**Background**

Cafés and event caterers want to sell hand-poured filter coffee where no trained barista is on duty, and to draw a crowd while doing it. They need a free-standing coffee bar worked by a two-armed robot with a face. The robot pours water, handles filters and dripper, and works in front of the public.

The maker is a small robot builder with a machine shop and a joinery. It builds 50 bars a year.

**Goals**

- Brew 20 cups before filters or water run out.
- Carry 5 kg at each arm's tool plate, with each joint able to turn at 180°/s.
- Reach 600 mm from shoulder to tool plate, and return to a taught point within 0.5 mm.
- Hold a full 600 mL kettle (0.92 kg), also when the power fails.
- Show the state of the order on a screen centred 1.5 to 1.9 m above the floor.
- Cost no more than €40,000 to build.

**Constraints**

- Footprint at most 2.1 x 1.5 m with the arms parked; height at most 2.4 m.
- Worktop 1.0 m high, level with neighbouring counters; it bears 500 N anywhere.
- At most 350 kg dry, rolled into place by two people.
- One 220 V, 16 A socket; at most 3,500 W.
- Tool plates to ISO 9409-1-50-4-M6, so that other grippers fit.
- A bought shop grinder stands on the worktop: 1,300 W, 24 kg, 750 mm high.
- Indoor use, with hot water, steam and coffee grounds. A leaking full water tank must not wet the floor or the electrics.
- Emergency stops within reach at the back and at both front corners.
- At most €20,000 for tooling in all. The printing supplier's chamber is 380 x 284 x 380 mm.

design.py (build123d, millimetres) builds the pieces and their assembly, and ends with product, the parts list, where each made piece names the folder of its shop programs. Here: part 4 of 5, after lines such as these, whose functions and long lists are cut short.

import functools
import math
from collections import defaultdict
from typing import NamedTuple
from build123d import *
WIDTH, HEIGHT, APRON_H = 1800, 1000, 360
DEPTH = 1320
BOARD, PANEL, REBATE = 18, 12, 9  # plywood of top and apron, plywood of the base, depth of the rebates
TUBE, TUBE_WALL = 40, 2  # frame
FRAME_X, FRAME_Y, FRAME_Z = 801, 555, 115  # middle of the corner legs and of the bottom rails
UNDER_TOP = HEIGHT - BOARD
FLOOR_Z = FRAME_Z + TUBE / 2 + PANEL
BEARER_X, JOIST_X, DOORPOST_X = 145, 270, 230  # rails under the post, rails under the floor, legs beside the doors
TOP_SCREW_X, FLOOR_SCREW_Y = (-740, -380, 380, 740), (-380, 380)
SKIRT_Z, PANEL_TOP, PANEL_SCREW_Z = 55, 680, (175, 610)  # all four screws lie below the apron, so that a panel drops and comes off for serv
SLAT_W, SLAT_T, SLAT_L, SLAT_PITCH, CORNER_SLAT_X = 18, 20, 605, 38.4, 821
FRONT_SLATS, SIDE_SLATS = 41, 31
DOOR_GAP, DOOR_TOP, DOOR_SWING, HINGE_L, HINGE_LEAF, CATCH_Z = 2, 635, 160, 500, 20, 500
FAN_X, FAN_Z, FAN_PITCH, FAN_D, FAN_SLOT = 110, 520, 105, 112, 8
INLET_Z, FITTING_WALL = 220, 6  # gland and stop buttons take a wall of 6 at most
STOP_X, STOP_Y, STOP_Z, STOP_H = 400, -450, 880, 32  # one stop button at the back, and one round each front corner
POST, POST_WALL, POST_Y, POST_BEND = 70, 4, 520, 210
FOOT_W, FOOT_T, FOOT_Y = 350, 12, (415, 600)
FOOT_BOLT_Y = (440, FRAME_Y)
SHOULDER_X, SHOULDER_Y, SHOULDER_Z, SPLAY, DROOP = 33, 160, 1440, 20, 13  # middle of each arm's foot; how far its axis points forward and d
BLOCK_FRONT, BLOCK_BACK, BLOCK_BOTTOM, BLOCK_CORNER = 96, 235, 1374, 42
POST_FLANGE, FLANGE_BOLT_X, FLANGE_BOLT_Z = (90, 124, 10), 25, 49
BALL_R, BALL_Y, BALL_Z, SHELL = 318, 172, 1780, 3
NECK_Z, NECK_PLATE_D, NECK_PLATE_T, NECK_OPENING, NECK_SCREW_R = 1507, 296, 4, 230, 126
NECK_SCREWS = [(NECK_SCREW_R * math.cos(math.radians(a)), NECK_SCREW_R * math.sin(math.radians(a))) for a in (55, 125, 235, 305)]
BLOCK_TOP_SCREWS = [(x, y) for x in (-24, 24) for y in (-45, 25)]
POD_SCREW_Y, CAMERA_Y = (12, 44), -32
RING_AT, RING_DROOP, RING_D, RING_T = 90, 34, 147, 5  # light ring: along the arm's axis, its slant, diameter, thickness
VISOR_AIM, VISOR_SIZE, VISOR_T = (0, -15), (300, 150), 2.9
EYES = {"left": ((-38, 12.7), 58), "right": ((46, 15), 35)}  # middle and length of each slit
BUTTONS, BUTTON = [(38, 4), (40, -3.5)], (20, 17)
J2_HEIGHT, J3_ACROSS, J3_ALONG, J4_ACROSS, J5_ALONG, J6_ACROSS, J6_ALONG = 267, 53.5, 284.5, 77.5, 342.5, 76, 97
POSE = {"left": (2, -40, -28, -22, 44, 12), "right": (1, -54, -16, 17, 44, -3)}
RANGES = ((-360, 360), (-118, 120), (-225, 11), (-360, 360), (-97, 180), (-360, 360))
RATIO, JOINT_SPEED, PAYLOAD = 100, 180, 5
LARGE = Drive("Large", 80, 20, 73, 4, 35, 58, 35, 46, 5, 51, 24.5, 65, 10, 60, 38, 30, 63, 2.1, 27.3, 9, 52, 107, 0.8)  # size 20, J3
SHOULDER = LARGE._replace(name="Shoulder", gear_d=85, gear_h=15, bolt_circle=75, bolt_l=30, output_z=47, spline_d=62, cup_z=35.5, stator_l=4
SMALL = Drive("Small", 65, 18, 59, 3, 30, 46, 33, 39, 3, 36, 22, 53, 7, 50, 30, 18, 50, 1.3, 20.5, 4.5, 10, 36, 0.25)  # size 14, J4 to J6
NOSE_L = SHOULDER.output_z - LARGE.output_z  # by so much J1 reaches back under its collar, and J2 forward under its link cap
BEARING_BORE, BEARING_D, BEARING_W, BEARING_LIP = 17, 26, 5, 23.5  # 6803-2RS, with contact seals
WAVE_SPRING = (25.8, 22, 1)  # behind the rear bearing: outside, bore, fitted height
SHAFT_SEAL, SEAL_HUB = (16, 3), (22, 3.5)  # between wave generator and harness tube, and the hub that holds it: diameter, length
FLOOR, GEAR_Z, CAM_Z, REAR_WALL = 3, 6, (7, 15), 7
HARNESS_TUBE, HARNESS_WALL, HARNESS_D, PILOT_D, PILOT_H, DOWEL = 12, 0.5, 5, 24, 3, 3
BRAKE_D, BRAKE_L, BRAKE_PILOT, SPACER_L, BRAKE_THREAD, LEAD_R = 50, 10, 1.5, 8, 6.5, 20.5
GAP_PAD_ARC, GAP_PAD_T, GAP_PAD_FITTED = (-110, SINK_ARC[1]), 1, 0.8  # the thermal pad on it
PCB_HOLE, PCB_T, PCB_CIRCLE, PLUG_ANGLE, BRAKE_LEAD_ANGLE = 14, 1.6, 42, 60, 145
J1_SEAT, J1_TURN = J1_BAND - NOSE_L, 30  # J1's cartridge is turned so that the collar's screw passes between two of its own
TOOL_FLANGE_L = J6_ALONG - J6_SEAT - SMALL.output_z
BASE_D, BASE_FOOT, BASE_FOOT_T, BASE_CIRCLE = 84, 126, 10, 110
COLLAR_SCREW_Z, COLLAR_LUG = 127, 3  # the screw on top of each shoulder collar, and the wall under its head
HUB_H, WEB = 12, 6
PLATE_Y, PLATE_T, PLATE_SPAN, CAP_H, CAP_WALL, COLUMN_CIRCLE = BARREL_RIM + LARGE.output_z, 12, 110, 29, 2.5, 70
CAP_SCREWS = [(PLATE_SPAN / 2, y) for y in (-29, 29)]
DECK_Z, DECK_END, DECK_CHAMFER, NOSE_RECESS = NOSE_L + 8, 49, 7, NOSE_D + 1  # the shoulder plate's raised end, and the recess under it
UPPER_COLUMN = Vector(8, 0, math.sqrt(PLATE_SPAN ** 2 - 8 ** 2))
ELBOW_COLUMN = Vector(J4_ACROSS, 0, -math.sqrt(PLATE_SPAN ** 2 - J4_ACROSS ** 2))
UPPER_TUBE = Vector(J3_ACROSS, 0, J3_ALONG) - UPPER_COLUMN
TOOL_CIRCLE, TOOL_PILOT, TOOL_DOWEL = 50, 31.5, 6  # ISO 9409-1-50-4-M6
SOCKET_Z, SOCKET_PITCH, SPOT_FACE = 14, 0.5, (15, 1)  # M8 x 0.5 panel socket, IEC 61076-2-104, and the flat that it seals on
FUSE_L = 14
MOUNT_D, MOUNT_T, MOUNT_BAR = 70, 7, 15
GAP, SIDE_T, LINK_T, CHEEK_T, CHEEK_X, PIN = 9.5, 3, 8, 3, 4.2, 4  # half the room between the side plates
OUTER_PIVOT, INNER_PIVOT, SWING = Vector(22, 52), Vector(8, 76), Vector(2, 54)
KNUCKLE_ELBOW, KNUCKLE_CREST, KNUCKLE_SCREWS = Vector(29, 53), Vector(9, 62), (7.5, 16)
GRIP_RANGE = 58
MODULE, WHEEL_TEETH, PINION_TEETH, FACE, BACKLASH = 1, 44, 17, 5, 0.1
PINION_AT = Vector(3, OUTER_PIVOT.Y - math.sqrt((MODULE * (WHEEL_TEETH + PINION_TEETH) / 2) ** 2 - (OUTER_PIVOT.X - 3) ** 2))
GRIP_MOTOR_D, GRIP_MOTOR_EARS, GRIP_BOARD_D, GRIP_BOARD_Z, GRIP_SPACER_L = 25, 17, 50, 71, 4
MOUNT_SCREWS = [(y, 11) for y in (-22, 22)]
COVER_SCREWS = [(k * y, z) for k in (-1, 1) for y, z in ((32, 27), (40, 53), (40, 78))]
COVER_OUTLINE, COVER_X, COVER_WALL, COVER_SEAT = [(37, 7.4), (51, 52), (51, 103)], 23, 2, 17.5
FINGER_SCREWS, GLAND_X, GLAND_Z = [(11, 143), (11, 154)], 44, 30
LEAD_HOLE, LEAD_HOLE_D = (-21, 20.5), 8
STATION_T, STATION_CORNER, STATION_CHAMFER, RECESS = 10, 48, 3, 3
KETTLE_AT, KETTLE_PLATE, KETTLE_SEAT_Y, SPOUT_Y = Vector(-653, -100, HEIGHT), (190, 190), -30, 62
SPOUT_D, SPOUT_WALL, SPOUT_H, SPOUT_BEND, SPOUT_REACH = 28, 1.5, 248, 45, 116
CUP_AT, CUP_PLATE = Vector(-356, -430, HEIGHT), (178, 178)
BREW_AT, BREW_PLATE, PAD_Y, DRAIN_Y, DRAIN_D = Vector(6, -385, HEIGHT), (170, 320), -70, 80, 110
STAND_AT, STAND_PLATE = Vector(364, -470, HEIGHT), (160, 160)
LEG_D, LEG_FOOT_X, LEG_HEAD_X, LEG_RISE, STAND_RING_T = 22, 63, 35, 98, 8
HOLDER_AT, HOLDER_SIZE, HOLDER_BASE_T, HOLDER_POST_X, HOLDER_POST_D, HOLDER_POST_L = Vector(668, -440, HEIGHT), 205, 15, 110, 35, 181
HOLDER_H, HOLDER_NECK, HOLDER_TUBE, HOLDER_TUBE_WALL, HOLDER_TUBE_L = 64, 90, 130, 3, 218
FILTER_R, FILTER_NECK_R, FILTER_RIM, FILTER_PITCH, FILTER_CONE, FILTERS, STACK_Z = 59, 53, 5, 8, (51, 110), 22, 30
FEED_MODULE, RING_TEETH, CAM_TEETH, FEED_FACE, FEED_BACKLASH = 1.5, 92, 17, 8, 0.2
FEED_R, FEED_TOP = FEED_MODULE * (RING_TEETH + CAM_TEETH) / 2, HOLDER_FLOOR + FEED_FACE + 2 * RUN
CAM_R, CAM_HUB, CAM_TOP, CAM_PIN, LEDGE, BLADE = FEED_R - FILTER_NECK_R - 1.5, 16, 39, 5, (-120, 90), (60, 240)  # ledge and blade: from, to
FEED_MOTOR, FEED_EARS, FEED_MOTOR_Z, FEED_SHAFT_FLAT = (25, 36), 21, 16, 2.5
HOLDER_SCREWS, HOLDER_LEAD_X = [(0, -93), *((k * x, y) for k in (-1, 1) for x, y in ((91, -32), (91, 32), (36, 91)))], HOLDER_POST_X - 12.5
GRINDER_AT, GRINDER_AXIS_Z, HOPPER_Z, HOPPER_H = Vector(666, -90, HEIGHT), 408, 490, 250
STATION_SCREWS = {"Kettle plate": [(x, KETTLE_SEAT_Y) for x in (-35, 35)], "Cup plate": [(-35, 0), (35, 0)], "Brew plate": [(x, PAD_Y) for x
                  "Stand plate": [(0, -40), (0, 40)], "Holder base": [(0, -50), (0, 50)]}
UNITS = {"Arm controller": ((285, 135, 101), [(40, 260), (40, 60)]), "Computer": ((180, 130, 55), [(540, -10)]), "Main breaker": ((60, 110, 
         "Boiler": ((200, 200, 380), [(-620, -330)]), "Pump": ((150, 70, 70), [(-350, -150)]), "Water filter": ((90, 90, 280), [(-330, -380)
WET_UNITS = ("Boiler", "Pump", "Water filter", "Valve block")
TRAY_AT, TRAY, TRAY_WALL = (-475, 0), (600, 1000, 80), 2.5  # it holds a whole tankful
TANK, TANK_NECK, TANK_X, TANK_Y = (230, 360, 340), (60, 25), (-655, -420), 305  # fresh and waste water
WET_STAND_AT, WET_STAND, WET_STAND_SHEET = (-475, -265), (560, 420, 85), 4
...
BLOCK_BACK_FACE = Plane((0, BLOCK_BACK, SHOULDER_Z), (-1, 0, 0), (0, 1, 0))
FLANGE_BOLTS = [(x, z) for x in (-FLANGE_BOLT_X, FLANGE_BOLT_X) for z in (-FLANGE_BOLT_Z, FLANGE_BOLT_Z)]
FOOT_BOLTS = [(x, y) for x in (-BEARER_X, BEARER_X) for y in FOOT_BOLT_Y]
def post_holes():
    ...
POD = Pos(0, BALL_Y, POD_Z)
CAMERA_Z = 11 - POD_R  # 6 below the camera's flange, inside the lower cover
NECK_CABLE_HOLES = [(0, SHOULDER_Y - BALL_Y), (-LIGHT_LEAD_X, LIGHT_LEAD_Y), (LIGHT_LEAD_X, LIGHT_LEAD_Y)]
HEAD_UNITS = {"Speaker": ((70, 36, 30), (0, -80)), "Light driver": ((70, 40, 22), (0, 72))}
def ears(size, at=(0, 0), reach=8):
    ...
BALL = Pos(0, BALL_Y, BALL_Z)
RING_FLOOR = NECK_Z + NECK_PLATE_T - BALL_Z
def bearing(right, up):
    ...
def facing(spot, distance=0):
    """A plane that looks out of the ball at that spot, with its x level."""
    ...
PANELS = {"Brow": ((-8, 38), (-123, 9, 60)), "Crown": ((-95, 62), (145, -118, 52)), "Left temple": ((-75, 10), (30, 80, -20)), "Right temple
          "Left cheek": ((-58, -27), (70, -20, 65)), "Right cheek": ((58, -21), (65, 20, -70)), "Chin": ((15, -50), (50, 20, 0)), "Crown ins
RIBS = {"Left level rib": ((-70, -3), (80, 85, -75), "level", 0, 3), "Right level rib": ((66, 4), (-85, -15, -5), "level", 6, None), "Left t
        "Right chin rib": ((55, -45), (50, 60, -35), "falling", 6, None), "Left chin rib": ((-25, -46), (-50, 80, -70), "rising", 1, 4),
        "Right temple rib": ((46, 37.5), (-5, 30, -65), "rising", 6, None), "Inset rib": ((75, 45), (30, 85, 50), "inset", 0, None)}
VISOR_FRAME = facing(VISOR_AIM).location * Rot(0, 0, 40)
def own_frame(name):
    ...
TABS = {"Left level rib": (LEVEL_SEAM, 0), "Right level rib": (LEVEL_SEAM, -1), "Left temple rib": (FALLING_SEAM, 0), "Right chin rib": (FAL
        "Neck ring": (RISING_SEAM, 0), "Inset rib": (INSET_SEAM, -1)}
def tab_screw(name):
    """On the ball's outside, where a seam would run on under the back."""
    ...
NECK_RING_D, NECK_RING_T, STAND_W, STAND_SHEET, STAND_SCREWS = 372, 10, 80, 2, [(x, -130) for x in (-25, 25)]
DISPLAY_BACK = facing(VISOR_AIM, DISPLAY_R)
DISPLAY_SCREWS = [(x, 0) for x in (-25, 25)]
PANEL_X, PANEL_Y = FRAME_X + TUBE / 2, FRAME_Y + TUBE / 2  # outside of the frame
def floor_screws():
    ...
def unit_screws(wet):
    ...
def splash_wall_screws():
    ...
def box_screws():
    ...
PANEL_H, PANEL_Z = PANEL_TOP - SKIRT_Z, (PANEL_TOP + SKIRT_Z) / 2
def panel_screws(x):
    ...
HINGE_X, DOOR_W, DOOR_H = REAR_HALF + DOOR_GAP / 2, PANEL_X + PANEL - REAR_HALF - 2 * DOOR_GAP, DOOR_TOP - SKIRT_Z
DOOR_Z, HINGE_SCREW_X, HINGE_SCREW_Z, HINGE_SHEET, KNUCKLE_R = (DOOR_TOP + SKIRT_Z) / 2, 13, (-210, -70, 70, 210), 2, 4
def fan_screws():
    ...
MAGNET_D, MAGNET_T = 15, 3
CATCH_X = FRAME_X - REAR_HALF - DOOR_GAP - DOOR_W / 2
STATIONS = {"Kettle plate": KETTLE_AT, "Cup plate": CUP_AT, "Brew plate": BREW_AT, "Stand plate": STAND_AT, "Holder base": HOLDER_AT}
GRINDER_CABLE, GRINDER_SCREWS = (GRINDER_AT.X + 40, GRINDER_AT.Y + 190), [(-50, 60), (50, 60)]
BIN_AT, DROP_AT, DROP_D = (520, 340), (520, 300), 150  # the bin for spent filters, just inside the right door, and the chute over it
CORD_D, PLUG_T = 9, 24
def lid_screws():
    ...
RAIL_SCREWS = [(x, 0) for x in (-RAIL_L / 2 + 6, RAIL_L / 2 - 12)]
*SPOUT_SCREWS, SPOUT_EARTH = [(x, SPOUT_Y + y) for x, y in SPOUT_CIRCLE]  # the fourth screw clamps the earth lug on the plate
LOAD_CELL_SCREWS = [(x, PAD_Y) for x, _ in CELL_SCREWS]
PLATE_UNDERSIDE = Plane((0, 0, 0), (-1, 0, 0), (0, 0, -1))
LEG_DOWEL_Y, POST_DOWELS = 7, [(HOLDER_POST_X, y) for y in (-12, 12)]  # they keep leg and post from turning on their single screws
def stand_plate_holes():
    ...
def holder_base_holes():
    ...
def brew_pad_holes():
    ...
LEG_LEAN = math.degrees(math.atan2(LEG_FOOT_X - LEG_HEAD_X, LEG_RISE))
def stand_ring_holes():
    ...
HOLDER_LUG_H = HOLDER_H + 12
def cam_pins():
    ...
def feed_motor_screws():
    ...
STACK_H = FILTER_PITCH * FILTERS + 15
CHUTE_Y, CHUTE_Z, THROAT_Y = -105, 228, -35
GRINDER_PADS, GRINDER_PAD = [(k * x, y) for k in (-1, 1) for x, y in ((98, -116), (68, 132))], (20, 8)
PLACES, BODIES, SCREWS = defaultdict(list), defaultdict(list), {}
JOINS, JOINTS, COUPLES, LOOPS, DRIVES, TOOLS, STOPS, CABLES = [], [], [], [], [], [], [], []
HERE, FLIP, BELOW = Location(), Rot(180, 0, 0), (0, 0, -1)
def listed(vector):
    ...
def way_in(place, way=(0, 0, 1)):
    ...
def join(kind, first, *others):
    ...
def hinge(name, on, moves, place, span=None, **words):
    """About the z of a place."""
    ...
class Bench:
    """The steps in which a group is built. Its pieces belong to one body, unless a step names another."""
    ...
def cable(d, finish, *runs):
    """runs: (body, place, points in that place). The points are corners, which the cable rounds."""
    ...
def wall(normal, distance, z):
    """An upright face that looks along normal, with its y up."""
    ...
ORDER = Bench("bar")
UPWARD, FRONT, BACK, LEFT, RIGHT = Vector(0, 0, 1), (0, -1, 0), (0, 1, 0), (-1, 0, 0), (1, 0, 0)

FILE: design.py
SWITCH_BOX = Pos(*BOX_AT, FLOOR_Z)
BOX_WALL = SWITCH_BOX * wall(BACK, BOX[1] / 2, BOX_ENTRY_Z)
EARTH_STUD = BOX_WALL * Pos(-BOX_EARTH_X, 0)
STUD_LUGS = [EARTH_STUD * Pos(0, 0, TOOTHED[5][2] + n * LUG_T) * Rot(0, 0, 90 * n) for n in range(3)]
INNER_LUG = EARTH_STUD * Pos(0, 0, -BOX_SHEET) * FLIP


def fit_wet_bay(floor):
    """Everything that holds water stands in one tray, behind a splash wall. The tanks face the left door; boiler, pump, filter and valve face the front panel."""
    tray = ORDER.put("Drip tray", Pos(*TRAY_AT, FLOOR_Z), travel=900)
    join("rests", floor, tray)
    stand = Bench("water works")
    join("rests", tray, stand.put("Water stand", Pos(*WET_STAND_AT, TRAY_Z)))
    for name in WET_UNITS:
        stand.put(name, Pos(*UNITS[name][1][0], WET_Z))
    stand.screws("TAPPING", 4.2, 13, Pos(0, 0, WET_Z + 2), unit_screws(True))
    ORDER.fit(stand, UPWARD, 900)
    join("rests", tray, ORDER.put("Leak sensor", Pos(*LEAK_SENSOR_AT, TRAY_Z), travel=900))
    for x in TANK_X:
        join("rests", tray, tank := ORDER.put("Tank", Pos(x, TANK_Y, TRAY_Z), travel=900))
        join("rests", tank, ORDER.put("Level probe", Pos(x, TANK_Y, TANK_TOP), travel=600))
    ORDER.put_all("Splash wall", [Pos(0, 0, FLOOR_Z)], travel=10, then=(1100, 0, 0))
    ORDER.screws("TAPPING", 4.2, 13, Pos(0, 0, FLOOR_Z + BOX_SHEET), splash_wall_screws())


def fit_switch_box():
    ORDER.put("Switch box", SWITCH_BOX, travel=900)
    ORDER.screws("TAPPING", 4.2, 13, SWITCH_BOX * Pos(0, 0, BOX_SHEET), box_screws())
    ORDER.put_all("Box grommet", [BOX_WALL * Pos(-x, 0) for x in BOX_GROMMETS], travel=10)
    ORDER.put_all("Mains gland", [BOX_WALL * Pos(-x, 0) for x in BOX_GLANDS], travel=20)
    ORDER.put_all("Mains gland nut", [BOX_WALL * Pos(-x, 0, -BOX_SHEET) * FLIP for x in BOX_GLANDS], travel=20)
    ORDER.put("Earth lug M5", INNER_LUG, travel=10)
    ORDER.screws("ISO4762", 5, 16, INNER_LUG * Pos(0, 0, LUG_T))
    ORDER.put("Toothed washer M5", EARTH_STUD, travel=20)
    for lug in STUD_LUGS:
        ORDER.put("Earth lug M5", lug, travel=20)
    ORDER.put("Lock nut M5", STUD_LUGS[-1] * Pos(0, 0, LUG_T), travel=20)
    rail = ORDER.put("DIN rail", SWITCH_BOX * Pos(0, 0, BOX_SHEET), travel=200)
    ORDER.screws("TAPPING", 4.2, 13, SWITCH_BOX * Pos(0, 0, BOX_SHEET + 1), RAIL_SCREWS)
    for name, (_, places) in RAIL_UNITS.items():
        for x in places:
            join("clamp", rail, ORDER.put(name, SWITCH_BOX * Pos(x, 0, BOX_SHEET), (1, 0, 0), RAIL_L / 2 + 50 - x))
    ORDER.put("Switch box lid", SWITCH_BOX, travel=200)
    ORDER.screws("TAPPING", 2.9, 9.5, SWITCH_BOX * Pos(0, 0, BOX[2] + BOX_SHEET), lid_screws())


def fit_services():
    floor = ORDER.put("Floor", Pos(0, 0, FLOOR_Z - PANEL), (1, 0, 0), 2 * PANEL_X + 10)
    ORDER.screws("TAPPING", 4.2, 19, Pos(0, 0, FLOOR_Z), floor_screws())
    fit_wet_bay(floor)
    for name, (size, places) in UNITS.items():
        if name not in WET_UNITS:
            ORDER.put_all(name, [Pos(*at, FLOOR_Z) for at in places], RIGHT, 1100)
    ORDER.screws("TAPPING", 4.2, 13, Pos(0, 0, FLOOR_Z + 2), unit_screws(False))
    join("rests", floor, ORDER.put("Grounds bin", Pos(*BIN_AT, FLOOR_Z), BACK, 500))
    fit_switch_box()


# ---------------------------------------------------------------- Cabinet
def slatted_panel(piece, normal, distance, screw_x, slats):
    face = wall(normal, distance, PANEL_Z)
    panel = ORDER.put(piece, face)
    ORDER.screws("TAPPING", 4.2, 19, face * Pos(0, 0, PANEL), panel_screws(screw_x))
    join("glue", panel, *ORDER.put_all("Slat", [face * Pos(x, SKIRT_Z + SLAT_L / 2 - PANEL_Z, PANEL) for x in slats]))


def slat_row(count):
    return [(k - (count - 1) / 2) * SLAT_PITCH for k in range(count)]


REAR_PANEL = wall(BACK, PANEL_Y, PANEL_Z)


def fit_panels(catches):
    slatted_panel("Front panel", FRONT, PANEL_Y, FRAME_X, [-CORNER_SLAT_X, *slat_row(FRONT_SLATS), CORNER_SLAT_X])
    for side in (LEFT, RIGHT):
        slatted_panel("Side panel", side, PANEL_X, FRAME_Y, slat_row(SIDE_SLATS))
    rear = Bench("rear panel")
    rear.put("Rear panel", REAR_PANEL)
    rear.put_all("Fan", [REAR_PANEL * Pos(x, FAN_Z - PANEL_Z) * FLIP for x in (-FAN_X, FAN_X)])
    rear.screws("ISO4762", 4, 45, REAR_PANEL * Pos(0, 0, PANEL), fan_screws())
    rear.put_all("Lock nut M4", [REAR_PANEL * Pos(x, y, -25) * FLIP for x, y in fan_screws()], travel=12)
    rear.put("Mains gland", REAR_PANEL * Pos(0, INLET_Z - PANEL_Z, FITTING_WALL))
    rear.put("Mains gland nut", REAR_PANEL * Pos(0, INLET_Z - PANEL_Z) * FLIP)
    ORDER.fit(rear, BACK, 60)
    ORDER.screws("TAPPING", 4.2, 19, REAR_PANEL * Pos(0, 0, PANEL), panel_screws(DOORPOST_X))
    for side, name in ((-1, "left door"), (1, "right door")):
        leaves = Plane((side * HINGE_X, PANEL_Y + PANEL, DOOR_Z), (side, 0, 0), BACK).location
        inner = leaves * Pos(DOOR_GAP / 2 + DOOR_W / 2, 0) * FLIP
        door = Bench(name, name)
        board_name = door.put("Door", inner)
        magnets = door.put_all("Door magnet", [inner * Pos(CATCH_X, k * (CATCH_Z - DOOR_Z), PANEL - MAGNET_T) for k in (-1, 1)])
        join("glue", board_name, *magnets)
        door.together([("Hinge fixed leaf", leaves, "frame"), ("Hinge door leaf", leaves, None)], BACK, 30)
        door.screws("TAPPING", 4.2, 13, leaves * Pos(0, 0, HINGE_SHEET), [(HINGE_SCREW_X, z) for z in HINGE_SCREW_Z])
        ORDER.fit(door, BACK, 60)
        ORDER.screws("TAPPING", 4.2, 13, leaves * Pos(0, 0, HINGE_SHEET), [(-HINGE_SCREW_X, z) for z in HINGE_SCREW_Z])
        hinge(name, "frame", name, leaves * Pos(0, 0, KNUCKLE_R) * Rot(90, 0, 0), (0, DOOR_SWING), holds_by=[magnets[0], catches[side]])
        STOPS.append({"joint": name, "at": 0, "between": [board_name, catches[side]]})


STOP_BUTTONS = {"Side apron": Plane((WIDTH / 2, STOP_Y, STOP_Z), BACK, RIGHT).location, "Left side apron": Plane((-WIDTH / 2, STOP_Y, STOP_Z), BACK, LEFT).location,
                "Rear apron": Plane((STOP_X, DEPTH / 2, STOP_Z), RIGHT, BACK).location}


def fit_aprons(worktop):
    middle = HEIGHT - APRON_H / 2

    def with_button(piece, inward, distance):
        group = Bench(piece.lower())
        name = group.put(piece, wall(inward, -distance, middle))
        group.put("Stop button", STOP_BUTTONS[piece], travel=70)
        group.put("Stop button nut", STOP_BUTTONS[piece] * Pos(0, 0, -FITTING_WALL) * FLIP, travel=45)
        ORDER.fit(group, -Vector(inward), 60)
        return name

    sides = [with_button("Side apron", LEFT, WIDTH / 2), with_button("Left side apron", RIGHT, WIDTH / 2)]
    join("glue", worktop, *sides)
    join("glue", ORDER.put("Front apron", wall(BACK, -DEPTH / 2, middle), BELOW), worktop, *sides)
    join("glue", with_button("Rear apron", FRONT, DEPTH / 2), worktop, *sides)


# ---------------------------------------------------------------- Worktop and stations
TOP = Bench("worktop")


def under_station(name):
    return [Pos(STATIONS[name]) * Pos(x, y, -BOARD) * FLIP for x, y in STATION_SCREWS[name]]


def screw_down(station, name):
    """Each plate is bedded in sealant, and its screws are sealed in their threads"""
    TOP.fit(station, UPWARD, 60)
    TOP.put_all("Washer M5", under_station(name), travel=10)
    TOP.screws("ISO4762", 5, 25, Pos(STATIONS[name]) * Pos(0, 0, -BOARD - WASHER[2]) * FLIP, [(x, -y) for x, y in STATION_SCREWS[name]])


SPOUT = Pos(KETTLE_AT) * Pos(0, SPOUT_Y, STATION_T + 12)

SPOUT_LUG = Pos(KETTLE_AT) * PLATE_UNDERSIDE.location * Pos(*SPOUT_EARTH, TOOTHED[4][2]) * Rot(0, 0, -90)
SPOUT_END = SPOUT * Pos(0, -SPOUT_REACH, SPOUT_H) * Rot(90, 0, 0)


def fit_filter_feed(head, at):
    """One turn of the gear motor, from index to index, drops one filter. Gives the housing."""
    works, drive, motor_at = Bench("feed works"), Bench("feed motor", "feed pinion"), at * Pos(0, FEED_R)
    floor = works.put("Holder floor", at)
    ring = works.put("Feed ring", at, travel=20, body="feed ring")
    hinge("feed ring", "frame", "feed ring", at * Pos(0, 0, FEED_TOP) * FLIP)
    SCREWS[f"Dowel {CAM_PIN}x50"] = f"ISO2338 {CAM_PIN}x50"
    join("glue", floor, *works.put_all(f"Dowel {CAM_PIN}x50", [at * Pos(x, y, 1.2) for x, y in cam_pins()], travel=20))
    for n, (x, y) in enumerate(cam_pins(), 1):
        place, name = at * Pos(x, y) * Rot(0, 0, math.degrees(math.atan2(-y, -x))), f"feed cam {n}"
        COUPLES.append({"follows": name, "drive": "feed ring", "ratio": -RING_TEETH / CAM_TEETH, "between": [works.put("Feed cam", place, travel=55, body=name), ring]})
        hinge(name, "frame", name, place * Pos(0, 0, FEED_TOP) * FLIP)
    motor, shaft = drive.together([("Feed motor", motor_at, "frame"), ("Feed motor shaft", motor_at * Rot(0, 0, 90), None)], UPWARD, 20)
    join("glue", shaft, pinion := drive.put("Feed pinion", motor_at * Rot(0, 0, 90), BELOW, 15))
    works.fit(drive, UPWARD, 55)
    works.screws("TAPPING", 2.9, 9.5, at * Pos(0, 0, FEED_MOTOR_Z + 2), feed_motor_screws())
    hinge("filter feed", "frame", "feed pinion", motor_at * Pos(0, 0, FEED_TOP) * FLIP)
    COUPLES.append({"follows": "feed ring", "drive": "filter feed", "ratio": -CAM_TEETH / RING_TEETH, "between": [ring, pinion]})
    DRIVES.append({"joint": "filter feed", "by": [motor, shaft], "rated": 0.2, "peak": 0.5, "speed": 360, "brake": False})
    case = head.put("Holder housing", at)
    head.fit(works, -UPWARD, 60)
    head.screws("TAPPING", 2.9, 13, at * FLIP, [(x, -y) for x, y in HOLDER_SCREWS])
    return case


def fit_worktop():
    worktop, recess = TOP.put("Worktop", Pos(0, 0, UNDER_TOP)), STATION_T - RECESS
    join("rests", worktop, TOP.put("Grounds chute", Pos(*DROP_AT, HEIGHT), travel=490))
    join("press", worktop, TOP.put("Cord grommet", Pos(*GRINDER_CABLE, HEIGHT), travel=15))

    at, spout, station = Pos(KETTLE_AT), Bench("spout"), Bench("kettle station")
    join("weld", spout.put("Spout", SPOUT), spout.put("Spout foot", SPOUT * Pos(0, 0, -12), BELOW))
    spout.put("Spout cap", SPOUT_END)
    spout.put("Nozzle", SPOUT * Pos(0, KETTLE_SEAT_Y - SPOUT_Y, SPOUT_H - SPOUT_D / 2), BELOW)
    plate = station.put("Kettle plate", at)
    join("glue", plate, seat := station.put("Kettle seat", at * Pos(0, KETTLE_SEAT_Y, recess)))
    station.fit(spout, UPWARD, 30)
    station.screws("ISO10642", 4, 16, at * PLATE_UNDERSIDE.location, SPOUT_SCREWS)
    station.put("Toothed washer M4", SPOUT_LUG * Pos(0, 0, -TOOTHED[4][2]), travel=10)
    station.put("Earth lug M4", SPOUT_LUG, travel=10)
    station.screws("ISO4762", 4, 20, SPOUT_LUG * Pos(0, 0, LUG_T))
    screw_down(station, "Kettle plate")
    join("rests", seat, TOP.put("Kettle", at * Pos(0, KETTLE_SEAT_Y, recess + 18), travel=45))

    at, station = Pos(CUP_AT), Bench("cup station")
    plate = station.put("Cup plate", at)
    screw_down(station, "Cup plate")
    join("rests", plate, TOP.put("Cup", at * Pos(0, 0, recess)))

    at, station = Pos(BREW_AT), Bench("brewing station")
    plate = station.put("Brew plate", at)
    join("press", plate, station.put("Cell grommet", at * Pos(0, PAD_Y), BELOW, 10))
    station.put("Load cell", at * Pos(0, PAD_Y, recess))
    station.screws("ISO10642", 4, 12, at * PLATE_UNDERSIDE.location, LOAD_CELL_SCREWS)
    station.put("Brew pad", pad := at * Pos(0, PAD_Y, recess + 7))
    station.screws("ISO10642", 4, 10, pad * brew_pad_holes()[0].face.location)
    screw_down(station, "Brew plate")
    join("glue", plate, TOP.put("Drain hood", at * Pos(0, DRAIN_Y, STATION_T), travel=110))

    at, station = Pos(STAND_AT), Bench("dripper stand")
    station.dowels(DOWEL, 8, at * Pos(0, 0, STATION_T), [(LEG_FOOT_X - 2, LEG_DOWEL_Y)], 4, station.put("Stand plate", at))
    leg = station.put("Stand leg", at * Pos(LEG_FOOT_X, 0, STATION_T) * Rot(0, -LEG_LEAN, 0), way_in(Rot(0, LEG_LEAN, 0)))
    station.dowels(DOWEL, 8, at * Pos(0, 0, STATION_T + LEG_RISE), [(LEG_HEAD_X + 2, LEG_DOWEL_Y)], 4, leg)
    station.screws("ISO10642", 5, 16, at * PLATE_UNDERSIDE.location, stand_plate_holes()[1].points)
    ring = station.put("Stand ring", at * Pos(0, 0, STATION_T + LEG_RISE))
    station.screws("ISO10642", 5, 16, top := at * Pos(0, 0, STATION_T + LEG_RISE + STAND_RING_T), stand_ring_holes()[0].points)
    screw_down(station, "Stand plate")
    dripper = Bench("dripper")
    join("glue", collar := dripper.put("Dripper collar", top), dripper.put("Dripper", top * Pos(0, 0, 8), travel=20))
    TOP.fit(dripper, UPWARD, 20)
    join("rests", ring, collar)

    at, station = Pos(HOLDER_AT), Bench("filter holder")
    raised = at * Pos(0, 0, HOLDER_BASE_T + HOLDER_POST_L)
    station.dowels(5, 16, at * Pos(0, 0, HOLDER_BASE_T), POST_DOWELS, 8, station.put("Holder base", at))
    station.dowels(5, 16, raised, POST_DOWELS, 8, station.put("Holder post", at * Pos(HOLDER_POST_X, 0, HOLDER_BASE_T)))
    station.screws("ISO10642", 8, 30, at * PLATE_UNDERSIDE.location, holder_base_holes()[1].points)
    case = fit_filter_feed(head := Bench("filter feed"), raised)
    station.fit(head, UPWARD, 60)
    station.put("Holder cap", raised * Pos(HOLDER_POST_X, 0, HOLDER_LUG_H))
    station.screws("ISO10642", 8, 100, raised * Pos(HOLDER_POST_X, 0, HOLDER_LUG_H + 9))
    join("glue", case, clear := station.put("Holder tube", raised * Pos(0, 0, HOLDER_NECK - 10)))
    screw_down(station, "Holder base")
    stack = TOP.put("Filter stack", raised * Pos(0, 0, STACK_Z), travel=280)
    join("rests", stack, TOP.put("Top filter", raised * Pos(0, 0, STACK_Z + STACK_H), travel=90))
    join("rests", clear, TOP.put("Holder lid", raised * Pos(0, 0, HOLDER_NECK - 10 + HOLDER_TUBE_L)))

    ORDER.fit(TOP, UPWARD, 150)
    for k in (-1, 1):
        ORDER.screws("TAPPING", 4.8, 16, level(UNDER_TOP - TUBE_WALL, False).location, [(x, -k * FRAME_Y) for x in TOP_SCREW_X], (0, k * 200, 0), TUBE)
    return worktop


def fit_grinder():
    at = Pos(GRINDER_AT)
    grinder, *_ = ORDER.together([("Grinder", at, None), ("Grinder dial", at, None), *(("Grinder foot", at * Pos(p), None) for p in GRINDER_PADS)], UPWARD, 60)
    under = at * Pos(0, 0, -BOARD) * PLATE_UNDERSIDE.location
    ORDER.put_all("Washer M5", [under * Pos(p) for p in GRINDER_SCREWS], travel=2 * TUBE, then=(300, 0, 0))
    ORDER.screws("ISO4762", 5, 25, under * Pos(0, 0, WASHER[2]), GRINDER_SCREWS, (300, 0, 0), 1.5 * TUBE)
    join("rests", grinder, hopper := ORDER.put("Hopper", at * Pos(0, THROAT_Y, HOPPER_Z)))
    join("rests", hopper, ORDER.put("Hopper lid", at * Pos(0, THROAT_Y, HOPPER_Z + HOPPER_H)))
    join("clamp", grinder, ORDER.put("Dosing cup", at * Pos(0, CHUTE_Y, CHUTE_Z), BELOW, 20))


# ---------------------------------------------------------------- Post
ROBOT = Bench("robot")


def build_post():
    foot = ROBOT.put("Post foot", Pos(0, 0, HEIGHT))
    join("weld", ROBOT.put("Post", HERE), foot, ROBOT.put("Post flange", BLOCK_BACK_FACE.location, BELOW))
    ROBOT.put("Cable guide", Pos(0, POST_Y, 0), BELOW, 100)
    for holes in post_holes():
        ROBOT.screws("ISO7380", 6, 12, holes.face.location, holes.points)
    wedge = ROBOT.put("Shoulder block", HERE, FRONT)
    ROBOT.screws("ISO4762", 8, 25, BLOCK_BACK_FACE.offset(POST_FLANGE[2]).location, FLANGE_BOLTS[1::2])
    for x, z in FLANGE_BOLTS[::2]:
        ROBOT.screws("ISO4762", 8, 25, BLOCK_BACK_FACE.offset(POST_FLANGE[2]).location, [(x, z)], (-12 * x, 0, 0))
    return wedge


# Earth for the frame and for the post: toothed washers bite into bare steel under the lugs and the bolts' heads
EARTH_LUGS = [Pos(x, FOOT_BOLT_Y[0], UNDER_TOP - TUBE - TOOTHED[8][2]) * FLIP * Rot(0, 0, 90) for x in (-BEARER_X, BEARER_X)]


def fit_robot():
    ORDER.fit(ROBOT, UPWARD, 1100)
    ORDER.put_all("Toothed washer M8", [Pos(*at, HEIGHT + FOOT_T) for at in FOOT_BOLTS], travel=25, then=(0, 300, 0))
    ORDER.screws("ISO4762", 8, 90, Pos(0, 0, HEIGHT + FOOT_T + TOOTHED[8][2]), FOOT_BOLTS, (0, 300, 0))
    ORDER.put_all("Toothed washer M8", [lug * Pos(0, 0, -TOOTHED[8][2]) for lug in EARTH_LUGS], travel=25, then=(0, 300, 0))
    ORDER.put_all("Earth lug M8", EARTH_LUGS, travel=25, then=(0, 300, 0))
    nuts = [*(lug * Pos(0, 0, LUG_T) for lug in EARTH_LUGS), *(Pos(x, FOOT_BOLT_Y[1], UNDER_TOP - TUBE) * FLIP for x in (-BEARER_X, BEARER_X))]
    ORDER.put_all("Lock nut M8", nuts, travel=25, then=(0, 300, 0))


# ---------------------------------------------------------------- Arms
PLUG_R, PLUG_LIFT = 22, 4.4  # where the harness meets a board: from its middle, and from its underside
POWER_PLUG_ANGLE, POWER_PLUG_LIFT = 30, 5.5  # the same on a large board, whose plugs lie along its rim


def plug(drive, angle, radius=PLUG_R, lift=PLUG_LIFT):
    return *circle_of(2 * radius, 1, angle)[0], board_z(drive) - lift


def bus_inlet(drive):
    return plug(drive, -PLUG_ANGLE) if drive is SMALL else plug(drive, -POWER_PLUG_ANGLE, lift=POWER_PLUG_LIFT)


def bus_outlet(drive):
    """From the board's second plug into the harness tube."""
    start = [plug(drive, PLUG_ANGLE, 14), plug(drive, PLUG_ANGLE, 8, 7.8)] if drive is SMALL else [plug(drive, POWER_PLUG_ANGLE, lift=POWER_PLUG_LIFT), plug(drive, 0, lift=7.8)]
    return [*start, plug(drive, 0, 0, 7.8), plug(drive, 0, 0, 2)]


def fit_joint(bench, name, span, drive, band, fixed, output, link, parent, child):
    """Builds a cartridge and bolts it to its link. fixed and output share their z; parent and child are bodies."""
    size, rotor, back, out = drive.name, f"{name} rotor", fixed * Pos(0, 0, rear(drive)), way_in(fixed)
    groups = {"cartridge": parent, "armature": rotor, "bearing plate": parent, "gear": child, "wave generator": rotor}
    unit, armature, plate, gear, generator = (Bench(f"{name} {group}", body) for group, body in groups.items())
    rear_bearing, behind_brake, brake = back * Pos(0, 0, REAR_WALL - BEARING_W), back * Pos(0, 0, -BRAKE_L) * FLIP, "Small brake" if drive is SMALL else "Brake"
    common = LARGE if drive is SHOULDER else drive  # J1 to J3 have the same lip seal and servo board

    case = unit.put(band, fixed)
    unit.put("Wave spring", rear_bearing * Pos(0, 0, -WAVE_SPRING[2]), travel=90)
    rear_inner, _ = unit.together([("Bearing inner ring", rear_bearing, rotor), ("Bearing outer ring", rear_bearing, None)], out, 90)
    stator = unit.put(f"{size} stator", fixed, travel=80)
    shaft, magnets = armature.put(f"{size} rotor shaft", fixed), armature.put(f"{size} rotor", fixed)
    unit.fit(armature, out, 100)
    carrier = plate.put(f"{size} bearing plate", fixed)
    front_inner, front_outer = plate.together([("Bearing inner ring", fixed, rotor), ("Bearing outer ring", fixed, None)], -out, 20)
    unit.fit(plate, out, 50)
    unit.put("Thrust ring", fixed * Pos(0, 0, BEARING_W), travel=50, body=rotor)
    # The output's dowel is pressed while the cup is still empty and stands on a mandrel, so that no bearing takes the force; the wave generator comes loose, and goes in after it
    cup, ring = gear.together([(f"{size} flexspline", output, None), (f"{size} circular spline", fixed, parent)], out, 50)
    gear.dowels(DOWEL, 10, output * Pos(0, 0, drive.output_z), circle_of(drive.output_circle, 1, 30), 5, cup)
    cam = generator.put(f"{size} wave generator", fixed)
    join("press", cam, generator.put("Shaft seal", fixed * Pos(0, 0, CAM_Z[1] + SEAL_HUB[1] - SHAFT_SEAL[1] - 0.2), BELOW, 20))
    gear.fit(generator, -out, 20)
    unit.fit(gear, out, 50)
    join("press", ring, unit.put(f"{common.name} lip seal", fixed * Pos(0, 0, seal_z(drive) - seal_z(common)), travel=20))
    join("glue", cup, guard := unit.put(f"{size} harness tube", output, BELOW, 110, child))
    unit.together([(f"{brake} magnet", back, None), (f"{brake} disc", back, rotor)], -out, 30)
    unit.screws("ISO4762", 2.5, 16, behind_brake, brake_screws(-1))
    join("glue", shaft, magnets, cam, unit.put("Motor encoder ring", back, BELOW, 20, rotor))
    join("glue", guard, unit.put("Output encoder ring", back, BELOW, 20, child))
    join("glue", unit.put("Heat sink", behind_brake, travel=20), unit.put("Thermal pad", behind_brake * Pos(0, 0, SPACER_L - GAP_PAD_FITTED), travel=20))
    controls, outer_face = Bench(f"{name} board", parent), fixed * Pos(0, 0, board_z(drive) - PCB_T) * FLIP
    pcb = controls.put(f"{common.name} servo board", outer_face * Pos(0, 0, -PCB_T))
    join("clamp", pcb, bush := controls.put("Tail bush", outer_face, travel=10))
    join("press", bush, controls.put("Harness grommet", outer_face, travel=10))
    unit.fit(controls, -out, 20)
    unit.screws("ISO4762", 2.5, 14, outer_face, circle_of(PCB_CIRCLE, 3))
    join("glue", case, stator)
    join("glue", carrier, front_outer)
    join("press", shaft, rear_inner, front_inner)

    bench.body = parent
    bench.dowels(DOWEL, 8, fixed, circle_of(drive.bolt_circle, 1, 30), 5.2, link)
    bench.fit(unit, out, 10 - board_z(drive) + PLUG_LIFT)
    bench.screws("ISO4762", drive.bolt, drive.bolt_l, fixed * Pos(0, 0, GEAR_Z + drive.gear_h), circle_of(drive.bolt_circle, 6))
    bench.body = child

    hinge(name, parent, child, fixed, span)
    hinge(rotor, parent, rotor, fixed)
    COUPLES.append({"follows": rotor, "drive": name, "ratio": -RATIO, "between": [cam, cup], "unit": True})
    DRIVES.append({"joint": name, "by": [stator, magnets], "rated": drive.rated, "peak": drive.peak, "speed": JOINT_SPEED, "brake": True})
    for k, (x, y) in zip((0, -1, 1), circle_of(1.2 * drive.lead_d, 3, 180)):
        cable(drive.lead_d, "red plastic", (parent, back, [(x - LEAD_R, y, REAR_WALL + 1.4), (x - LEAD_R, y, -4), (-drive.lead_r, k * drive.lead_pitch, 2 - BRAKE_L - SPACER_L)]))
    for k in (-1, 1):
        cable(1, "blue plastic", (parent, back * Rot(0, 0, BRAKE_LEAD_ANGLE), [(LEAD_R, k, z) for z in (6 - BRAKE_L, -BRAKE_L - SPACER_L)]))


def fit_hub(bench, piece, drive, place):
    join("press", bench.put(piece, place, travel=20), bench.put("Large cable bush", place * Pos(0, 0, hub_web(drive)), travel=15))
    bench.screws("ISO4762", drive.output_screw, 2 * hub_web(drive), place * Pos(0, 0, hub_web(drive)), circle_of(drive.output_circle, 6))


def slide_on(bench, limb, seat, place, screw):
    """A link, with all that it carries, slides over a hub."""
    bench.fit(limb, way_in(place * seat.face.location, BELOW), seat.depth + 10)
    for holes in seat.holes:
        bench.screws("ISO10642", screw, 10, place * holes.face.offset(-0.4).location)


def fit_plate(bench, drive, link_piece, plate, place):
    """A link plate goes on the output, the link's column under its far end, and the cap over both."""
    top, column = plate * Pos(0, 0, PLATE_T), plate * Pos(PLATE_SPAN, 0)
    piece, head_z, screw_l = ("Shoulder plate", DECK_Z, 16) if drive is SHOULDER else ("Link plate", PLATE_T, 20)
    bench.put(piece, plate, travel=20)
    bench.screws("ISO4762", drive.output_screw, screw_l, plate * Pos(0, 0, head_z), circle_of(drive.output_circle, 6))
    name = bench.put(link_piece, place, FRONT, 30)
    bench.dowels(DOWEL, 16, column, circle_of(COLUMN_CIRCLE, 2, 90), 8, name)
    bench.screws("ISO4762", 4, 20, top * Pos(PLATE_SPAN, 0), circle_of(COLUMN_CIRCLE, 6))
    bench.put("Link cap", plate, travel=CAP_H)
    bench.screws("TAPPING", 2.9, 19, plate * FLIP, CAP_SCREWS)
    return name


def fit_gripper(bench, arm, flange, tool, finger):
    """tool: the tool flange's face, with z toward the tips."""
    flat, wrist = tool * Plane.YZ.location, f"{arm} link 6"
    bench.dowels(TOOL_DOWEL, 12, tool, circle_of(TOOL_CIRCLE, 1, 90), 6.5, flange)
    bench.put("Gripper mount", tool, travel=20)
    bench.screws("ISO10642", 6, 16, tool * Pos(0, 0, MOUNT_T - 0.18), circle_of(TOOL_CIRCLE, 4, 45))

    works, up, seat = Bench(f"{arm} gripper", wrist), way_in(flat), flat * Pos(PINION_AT.X, PINION_AT.Y, -GAP - SIDE_T)
    rear_plate = works.put("Side plate", flat * Pos(0, 0, -GAP - SIDE_T))
    pins = works.dowels(PIN, 24, flat, pivots(), 12, rear_plate)
    arm_angle, mesh = (math.degrees(math.atan2(v.Y, v.X)) for v in (KNUCKLE_ELBOW, PINION_AT - OUTER_PIVOT))
    keyed = seat * Rot(0, 0, mesh + 180 + (180 - (arm_angle - WHEEL_PHASE - mesh) * WHEEL_TEETH) / PINION_TEETH)
    geared, pinion = Bench(f"{arm} gear motor", f"{arm} pinion"), keyed * Pos(0, 0, SIDE_T + GAP + LINK_T / 2)
    motor, motor_shaft = geared.together([("Grip motor", seat, wrist), ("Grip motor shaft", keyed, None)], -up, 30)
    join("glue", motor_shaft, pinion_name := geared.put("Pinion", pinion, travel=15))
    works.fit(geared, -up, 30)
    works.screws("ISO4762", 2.5, 6, seat * Pos(0, 0, -3) * FLIP, circle_of(2 * GRIP_MOTOR_EARS, 2))
    works.put_all("Pivot spacer", [flat * Pos(x, y, 0.1 - GAP) for x, y in pivots()], travel=25)
    sides, wheels = {"jaw A": flat, "jaw B": flat * Rot(0, 180, 0)}, {}
    for (jaw, side), k in zip(sides.items(), (1, -1)):
        knuckle, inner = Bench(f"{arm} {jaw} knuckle", f"{arm} {jaw} knuckle"), f"{arm} {jaw} inner link"
        wheel = flat * Pos(k * OUTER_PIVOT.X, OUTER_PIVOT.Y, LINK_T / 2) * Rot(0, 0, 90 + k * (arm_angle - 90) - WHEEL_PHASE)
        knuckle.put("Knuckle", side * Pos(OUTER_PIVOT.X, OUTER_PIVOT.Y, -LINK_T / 2))
        wheels[jaw] = knuckle.put("Knuckle wheel", wheel)
        knuckle.screws("ISO10642", 3, 12, wheel * Pos(0, 0, FACE - 0.14), knuckle_wheel_holes()[0].points)
        works.put("Inner link", side * Pos(INNER_PIVOT.X, INNER_PIVOT.Y, -LINK_T / 2) * Rot(0, 0, math.degrees(math.atan2(SWING.Y, SWING.X))), (0, 0, k), 25, inner)
        works.fit(knuckle, up, 25)
        hinge(f"{arm} grip" if k > 0 else knuckle.body, wrist, knuckle.body, side * Pos(OUTER_PIVOT) * FLIP, (0, GRIP_RANGE) if k > 0 else None)
        hinge(inner, wrist, inner, side * Pos(INNER_PIVOT))
        hinge(f"{arm} {jaw}", knuckle.body, f"{arm} {jaw}", side * Pos(OUTER_PIVOT + SWING))
        LOOPS.append({"between": [inner, f"{arm} {jaw}"], "at": listed((side * Pos(INNER_PIVOT + SWING)).position), "axis": listed(up)})
    hinge(f"{arm} pinion", wrist, f"{arm} pinion", pinion * FLIP)
    works.put_all("Pivot spacer", [flat * Pos(x, y, LINK_T / 2 + 0.1) for x, y in pivots()[2:]], travel=15)
    front_plate = works.put("Side plate", flat * Pos(0, 0, GAP), travel=15)
    join("press", front_plate, *pins, works.put("Small cable bush", flat * Pos(*LEAD_HOLE, GAP + SIDE_T), travel=10))
    works.put_all("Short board spacer", [flat * Pos(x, y, GAP + SIDE_T) for x, y in grip_board_screws()], travel=10)
    works.put("Gripper board", underside := flat * Pos(0, GRIP_BOARD_Z, GAP + SIDE_T + GRIP_SPACER_L) * Rot(0, 0, 90), travel=10)
    works.screws("ISO4762", 2.5, 8, underside * Pos(0, 0, PCB_T), circle_of(PCB_CIRCLE, 3))
    fingers = Bench(f"{arm} fingers")
    for jaw, side in sides.items():
        works.body = f"{arm} {jaw}"
        cheek = works.put("Jaw cheek", side * Pos(0, 0, -CHEEK_X - CHEEK_T), BELOW, 15)
        pins = works.dowels(PIN, 14, side, jaw_pins(), 7, cheek)
        join("press", works.put("Jaw cheek", side * Pos(0, 0, CHEEK_X), travel=15), *pins)
        padded = Bench(f"{arm} {jaw} finger", works.body)
        join("glue", padded.put(f"{finger} finger", side), padded.put(f"{finger} pad", side, LEFT, 20))
        fingers.fit(padded, way_in(side, RIGHT), 20)
    works.fit(fingers, way_in(tool), 40)
    for jaw, side in sides.items():
        works.body = f"{arm} {jaw}"
        works.screws("TAPPING", 2.9, 19, side * Pos(0, 0, 9.5), FINGER_SCREWS)
    bench.fit(works, way_in(tool), 12)
    for side in sides.values():
        bench.screws("ISO4762", 3, 10, side * Pos(0, 0, GAP + SIDE_T), MOUNT_SCREWS)
    bench.put("Gripper back cover", sides["jaw B"], travel=30)
    bench.put("Cable grommet", flat * Pos(-GLAND_X, GLAND_Z) * Rot(0, -90, 0), (1, 0, 0), 40)
    bench.put("Gripper front cover", flat, travel=30)
    for side in sides.values():
        bench.screws("ISO4762", 3, 8, side * Pos(0, 0, COVER_SEAT), COVER_SCREWS)

    COUPLES.append({"follows": f"{arm} jaw B knuckle", "drive": f"{arm} grip", "ratio": 1, "between": [wheels["jaw B"], wheels["jaw A"]]})
    COUPLES.append({"follows": f"{arm} pinion", "drive": f"{arm} grip", "ratio": -WHEEL_TEETH / PINION_TEETH, "between": [pinion_name, wheels["jaw A"]]})
    # The gear motor needs no brake: its gearing passes a third of the power and so locks itself, and a full kettle stays gripped when the power is cut
    DRIVES.append({"joint": f"{arm} grip", "by": [motor, motor_shaft], "rated": 2.2, "peak": 3, "speed": 70, "brake": False})
    socket_z = SOCKET_Z - TOOL_FLANGE_L
    cable(4.5, "black rubber", (wrist, flat, [(SOCKET_FACE.origin.Y - 36, socket_z, 0), (-90, socket_z, 0), (-101, (socket_z + GLAND_Z) / 2, 0), (-88, GLAND_Z, 0), (5.5 - GLAND_X, GLAND_Z, 0)]))
    cable(2, "grey plastic", (wrist, flat, [(5.5 - GLAND_X, GLAND_Z, 0), (-31, GLAND_Z - 1, 0), (LEAD_HOLE[0] - 2, LEAD_HOLE[1], 1), (LEAD_HOLE[0] - 1, LEAD_HOLE[1], 18.5),
                                            (-19, 45, 19.4), (-14, 55, 23), (3, 61, 23), (2, 70, 21), (-12, 78, 19.3)]))
    for k, finish in ((-1, "red plastic"), (1, "blue plastic")):  # the motor's three phases, and its Hall sensors
        cable(1.8, finish, (wrist, flat * Pos(0, k), [(-9, 24, -2), (LEAD_HOLE[0] + 2, LEAD_HOLE[1], -2), (LEAD_HOLE[0] + 1.5, LEAD_HOLE[1], 17), (k, 50, 19.5)]))

def fit_arm(arm, side, wedge, finger):
    q, foot, links = POSE[arm], shoulder(side).location, ["frame", *(f"{arm} link {n}" for n in range(1, 7))]
    forward = Vector(-side * math.sin(math.radians(SPLAY)), -math.cos(math.radians(SPLAY)), 0)
    frame1 = Plane(foot.position, forward, way_in(foot)).location * Pos(0, 0, J2_HEIGHT) * Rot(0, 0, q[0])
    frame2 = frame1 * Rot(0, q[1], 0)
    frame3 = frame2 * Pos(J3_ACROSS, 0, J3_ALONG) * Rot(0, q[2], 0)
    frame4 = frame3 * Pos(J4_ACROSS, 0, -J5_ALONG) * Rot(0, 0, -q[3])
    frame5 = frame4 * Rot(0, q[4], 0)
    tool = frame5 * Pos(J6_ACROSS, 0, -J6_ALONG) * Rot(0, 0, -q[5]) * FLIP
    shoulder_link, upper_arm, elbow_link, forearm = frame1 * ALONG_Z.location, frame2 * UPPER_LYING.location, frame3 * ELBOW_LYING.location, frame4 * ALONG_Z.location

    on_hub = lambda place, link: place * link.seats[1].face.location * Pos(0, 0, HUB_H - link.seats[1].depth) * FLIP
    on_plate = lambda frame, column: frame * Plane((0, PLATE_Y, 0), column, BACK).location
    drives, shoulder_plate = [SHOULDER] * 2 + [LARGE] + [SMALL] * 3, on_plate(frame2, UPPER_COLUMN)
    seats = [foot * Pos(0, 0, J1_SEAT) * Rot(0, 0, J1_TURN), shoulder_link * SHOULDER_LINK.seats[0].face.location, upper_arm * UPPER_ARM.seats[1].face.location,
             elbow_link * ELBOW_LINK.seats[1].face.location, forearm * FOREARM_LINK.seats[0].face.location, frame5 * WRIST_OUTLET.face.location]
    faces = [on_hub(shoulder_link, SHOULDER_LINK), shoulder_plate * Pos(0, 0, NOSE_L), on_plate(frame3, ELBOW_COLUMN), on_hub(forearm, FOREARM_LINK),
             frame5 * WRIST_INLET.location, tool * Pos(0, 0, -TOOL_FLANGE_L)]

    def joint(bench, n, band, link):
        span = [end - q[n] for end in RANGES[n]]
        fit_joint(bench, f"{arm} J{n + 1}", span, drives[n], band, seats[n], faces[n] * Pos(0, 0, -drives[n].output_z), link, links[n], links[n + 1])

    ROBOT.dowels(5, 16, foot, foot_dowels(), 8, wedge)
    base = ROBOT.put("Arm base", foot, travel=20)
    ROBOT.screws("ISO4762", 5, 20, foot * Pos(0, 0, BASE_FOOT_T), foot_screws())
    glow, ring = Bench(f"{arm} shoulder light"), ring_plane(side).offset(-RING_T).location
    collar = glow.put("Shoulder collar", collar_plane(side).location)
    join("glue", glow.put("Light ring", ring, BELOW), collar, glow.put("LED ring", ring, BELOW))
    ROBOT.fit(glow, way_in(foot), 100)
    ROBOT.screws("ISO4762", 3, 10, collar_plane(side).location * COLLAR_SCREW.offset(COLLAR_LUG).location, deep=10)
    joint(ROBOT, 0, "Root housing", base)
    fit_hub(ROBOT, "Root hub", SHOULDER, faces[0])

    upper, lower, hand = Bench(f"{arm} arm", links[1]), Bench(f"{arm} forearm", links[4]), Bench(f"{arm} hand", links[5])
    joint(upper, 1, "Shoulder housing", upper.put("Shoulder link", shoulder_link))
    joint(upper, 2, "Barrel housing", fit_plate(upper, SHOULDER, "Upper arm", shoulder_plate, upper_arm))
    joint(upper, 3, "Forearm housing", fit_plate(upper, LARGE, "Elbow link", faces[2], elbow_link))
    fit_hub(upper, "Forearm hub", SMALL, faces[3])
    joint(lower, 4, "Wrist housing", lower.put("Forearm", forearm))
    joint(hand, 5, "Tool housing", wrist := hand.put("Wrist link", frame5))
    flange = hand.put("Tool flange", faces[5], travel=20)
    hand.screws("ISO4762", SMALL.output_screw, 12, faces[5] * Pos(0, 0, WEB), circle_of(SMALL.output_circle, 6))
    outlet, socket = Bench(f"{arm} tool socket", links[6]), faces[5] * SOCKET_FACE.location
    join("solder", outlet.put("Tool socket", socket), outlet.put("Tool fuse", socket, BELOW, 20))
    hand.fit(outlet, way_in(socket), 15 + FUSE_L)
    fit_gripper(hand, arm, flange, tool, finger)
    TOOLS.append({"on": flange, "at": listed(tool.position), "payload_kg": PAYLOAD})

    lower.fit(hand, way_in(faces[4]), 35)
    lower.screws("ISO4762", SMALL.output_screw, 12, faces[4] * Pos(0, 0, WEB), circle_of(SMALL.output_circle, 6))
    lid, top = Bench(f"{arm} wrist cap", links[5]), frame5 * WRIST_TOP.face.location
    cap = lid.put("Wrist cap", top)
    join("press", lid.put("Cap ring", top * Pos(0, 0, CAP_RING_Z), BELOW, 10), cap, wrist)
    lower.fit(lid, way_in(top), 15)
    slide_on(upper, lower, FOREARM_LINK.seats[1], forearm, 3)
    slide_on(ROBOT, upper, SHOULDER_LINK.seats[1], shoulder_link, 4)
    ROBOT.body = "frame"

    # The harness: from each board through the hollow joint and along the link to the next board.
    # Its crimped contacts go through the tube bare and are then pushed into their plug, which is latched to the next cartridge before that goes into its link.
    # It is a twisted pair and loose PTFE wires, one to each power contact: eight of 0.5 mm2 (20 AWG) as far as J3, six of 0.25 mm2 (24 AWG) from there on.
    over_plate, over_deck = [(0, 0, 22), (PLATE_SPAN, 0, 22)], [(x, y, 22) for x, y in harness_channel()]
    ways = [[(shoulder_link, [(-70, 0, 0), (-42, -28, 14)])], [(shoulder_plate, over_deck), (upper_arm, [(0, -16.4, 0), (UPPER_TUBE.length - 36, -18, 18)])],
            [(faces[2], over_plate), (elbow_link, [(0, 50, 0)])],
            [(forearm, [(150, 0, 0), (128, -28, 0), (98, -64, 0), (45, -73, 0)])], [(frame5, [(0, 23, 0), (36, 23, 8)])], [(faces[5], [(0, 0, SOCKET_Z), (0, SOCKET_FACE.origin.Y + 8 + FUSE_L, SOCKET_Z)])]]
    for n, way in enumerate(ways):
        leaving = (links[n], seats[n], bus_outlet(drives[n]))
        arriving = [(links[n + 1], seats[n + 1], [bus_inlet(drives[n + 1])])] if n < 5 else []
        cable(HARNESS_D, "grey plastic", leaving, *((links[n + 1], place, points) for place, points in way), *arriving)
    return [("frame", foot, [(0, 0, -12), (0, 0, 35)]), ("frame", seats[0], [bus_inlet(SHOULDER)])]


# ---------------------------------------------------------------- Pod and ball
NECK = Pos(0, BALL_Y, NECK_Z + NECK_PLATE_T)


def build_ball():
    ball, names = Bench("ball"), {}

    def bond(panel, to, ribs=(), eye_name=None):
        """A panel gets its ribs and eye from inside, and is then laid on the ball and on the ribs that are there."""
        group, out = Bench(panel.lower()), bearing(*PANELS[panel][0])
        names[panel] = group.put(panel, BALL * own_frame(panel))
        for name in ribs:
            names[name], = group.together([(name, BALL * own_frame(name), None)], -bearing(*RIBS[name][0]), 40)
        eyes = [group.put(f"{eye_name.title()} eye", BALL * facing(EYES[eye_name][0]).location, BELOW, 20)] if eye_name else []
        ball.fit(group, out, 60)
        join("glue", names[panel], *(names[other] for other in (*to, *ribs)), *eyes)

    names["Neck ring"] = ball.put("Neck ring", BALL)
    # The knurled inserts are melted in
    join("press", names["Neck ring"], *ball.put_all("Insert M4", [BALL * Pos(x, y, RING_FLOOR) * FLIP for x, y in NECK_SCREWS], travel=12))
    bond("Chin", ["Neck ring"], ["Left chin rib", "Right chin rib"])
    window, screen = Bench("visor"), Bench("display")
    names["Visor frame"] = window.put("Visor frame", BALL * VISOR_FRAME)
    join("glue", names["Visor frame"], names["Chin"], window.put("Visor", BALL * facing(VISOR_AIM).location, BELOW, 60))
    ball.fit(window, -bearing(*VISOR_AIM), 60)
    screen.put("Display stand", BALL)
    screen.put("Display", BALL * DISPLAY_BACK.location)
    screen.screws("ISO4762", 4, 8, BALL * DISPLAY_BACK.offset(-STAND_SHEET).location * FLIP, DISPLAY_SCREWS)
    ball.fit(screen, -bearing(*VISOR_AIM), 200)
    ball.screws("TAPPING", 2.9, 9.5, BALL * Pos(0, 0, RING_FLOOR + NECK_RING_T + STAND_SHEET), STAND_SCREWS)
    bond("Left cheek", ["Neck ring", "Left chin rib", "Visor frame"], ["Left level rib"])
    bond("Right cheek", ["Right chin rib", "Visor frame"], ["Right level rib"])
    bond("Left temple", ["Left level rib"], ["Left temple rib"])
    bond("Right temple", ["Right level rib"], ["Right temple rib", "Inset rib"], "right")
    bond("Crown", ["Left temple rib", "Right temple rib"])
    bond("Brow", ["Crown", "Left temple rib", "Right temple rib", "Visor frame"], eye_name="left")
    bond("Crown inset", ["Inset rib", "Right temple rib"])
    for spot, panel in zip(BUTTONS, ("Right temple", "Right cheek")):
        place = BALL * facing(spot).location
        join("glue", names[panel], ball.together([("Button body", place, None), ("Button cap", place, None)], way_in(place), 25)[0])
    return ball


def fit_head():
    ROBOT.put("Pod upper cover", POD, travel=150)
    plate = ROBOT.put("Neck plate", NECK * Pos(0, 0, -NECK_PLATE_T), travel=20)
    join("press", plate, *ROBOT.put_all("Large cable bush", [NECK * Pos(p) for p in NECK_CABLE_HOLES], travel=10))
    ROBOT.screws("ISO4762", 6, 12, NECK, BLOCK_TOP_SCREWS)
    for name, (size, at) in HEAD_UNITS.items():
        ROBOT.put(name, NECK * Pos(at))
        ROBOT.screws("ISO4762", 4, 6, NECK * Pos(0, 0, 2), ears(size, at))
    ROBOT.fit(build_ball(), UPWARD, 50)
    ROBOT.screws("ISO4762", 4, 16, NECK * Pos(0, 0, -NECK_PLATE_T - SHELL) * FLIP, NECK_SCREWS)
    lower = Bench("lower pod")
    join("glue", lower.put("Pod lower cover", POD), lower.put("Dome camera", POD * Pos(0, CAMERA_Y, CAMERA_Z + 6)))
    ROBOT.fit(lower, -UPWARD, 100)
    ROBOT.screws("ISO4762", 4, 12, Pos(0, BALL_Y, BLOCK_BOTTOM - 4) * FLIP, [(0, -y) for y in POD_SCREW_Y])
    # The head's leads are plugged through the open back, which goes on last
    ROBOT.put("Ball back", BALL, BACK, 200)
    for name in TABS:
        ROBOT.screws("TAPPING", 2.9, 9.5, BALL * tab_screw(name).location)


# ---------------------------------------------------------------- Cables and hoses of the cabinet and head
def lay(d, finish, *points):
    cable(d, finish, ("frame", HERE, points))


def pair(*points):
    """A red and a black wire side by side."""
    for k, finish in ((-1, "red plastic"), (1, "black plastic")):
        cable(1.2, finish, ("frame", Pos(0.6 * k, 0, 0.6 * k), points))


def unit_z(name):
    return WET_Z if name in WET_UNITS else FLOOR_Z


def socket_of(name, n, count, copy=0, reach=26):
    """The mouth of a unit's nth plug, and a point in front of it."""
    (length, width, high), places = UNITS[name]
    x, y, z = places[copy][0] + (n - (count - 1) / 2) * length / (count + 1), places[copy][1] - width / 2 - 10, unit_z(name) + high / 2
    return [(x, y, z), (x, y - reach, z)]


def top_of(name, dx=0, dy=0):
    (_, _, high), [(x, y)] = UNITS[name]
    return [(x + dx, y + dy, unit_z(name) + high + rise) for rise in (0, 60)]


def into_box(entry, module, k=0, lane=(0, 0)):
    """Up from a drip loop, through a gland or grommet of the switch box, to a terminal on its rail; lane: its place in a grommet."""
    x, y, z = BOX_AT[0] + entry + lane[0], BOX_AT[1] + BOX[1] / 2, FLOOR_Z + BOX_ENTRY_Z + lane[1]
    return [(x, y + 105, z - 28), (x, y + 50, z), (x, y - 30, z), (BOX_AT[0] + RAIL_UNITS[module][1][k] + lane[0], BOX_AT[1] + 45, z - 2)]


def over_the_wall(y, n=0):
    """From the wet bay across the splash wall."""
    return [(x, y, FLOOR_Z + SPLASH_WALL[1] + 25 + 8 * n) for x in (SPLASH_X - 70, SPLASH_X + 70)]


def up_the_post(x, off):
    """From under the worktop to the crossing of the bores in the shoulder block; off: toward the inside of the bend."""
    arc = [(x, POST_Y - POST_BEND + (POST_BEND - off) * c, SHOULDER_Z - POST_BEND + (POST_BEND - off) * s) for c, s in circle_of(2, 24)[:7]]
    return [(x, POST_Y - off, UNDER_TOP - 120), *arc, (x, SHOULDER_Y + 22, SHOULDER_Z - off)]


CORD_END = Vector(0, 800, PLUG_T / 2)
RAIL_WIRES = [(4, "black plastic", [(("Terminal block", 0), ("Contactor", 0)), (("Contactor", 0), ("Contactor", 1)), (("Contactor", 1), ("Heater relay", 0)),
                                    (("Contactor", 1), ("Grinder relay", 0)), (("Terminal block", 0), ("Power supply", 0))]),
              (2.5, "blue plastic", [*((("Fuse block", 0), (name, 0)) for name in ("Power supply", "Safety relay", "Station controller", "Ethernet switch")),
                                     *((("Safety relay", 0), unit) for unit in (("Contactor", 0), ("Contactor", 1), ("Station controller", 0))),
                                     *((("Station controller", 0), (name, 0)) for name in ("Heater relay", "Grinder relay", "Ethernet switch"))])]


def wire_rail():
    """Pairs of wires that loop from module to module inside the switch box."""
    for lane, (d, finish, wires) in enumerate(RAIL_WIRES):
        for n, ends in enumerate(wires):
            (start, end), y, z = (BOX_AT[0] + RAIL_UNITS[name][1][k] + 8 * lane - 4 for name, k in ends), BOX_AT[1] - 45, FLOOR_Z + 10 + 4.4 * n
            lay(d, finish, (start, y, z), (start, y - 34 + 14 * lane, z), (end, y - 34 + 14 * lane, z), (end, y, z))
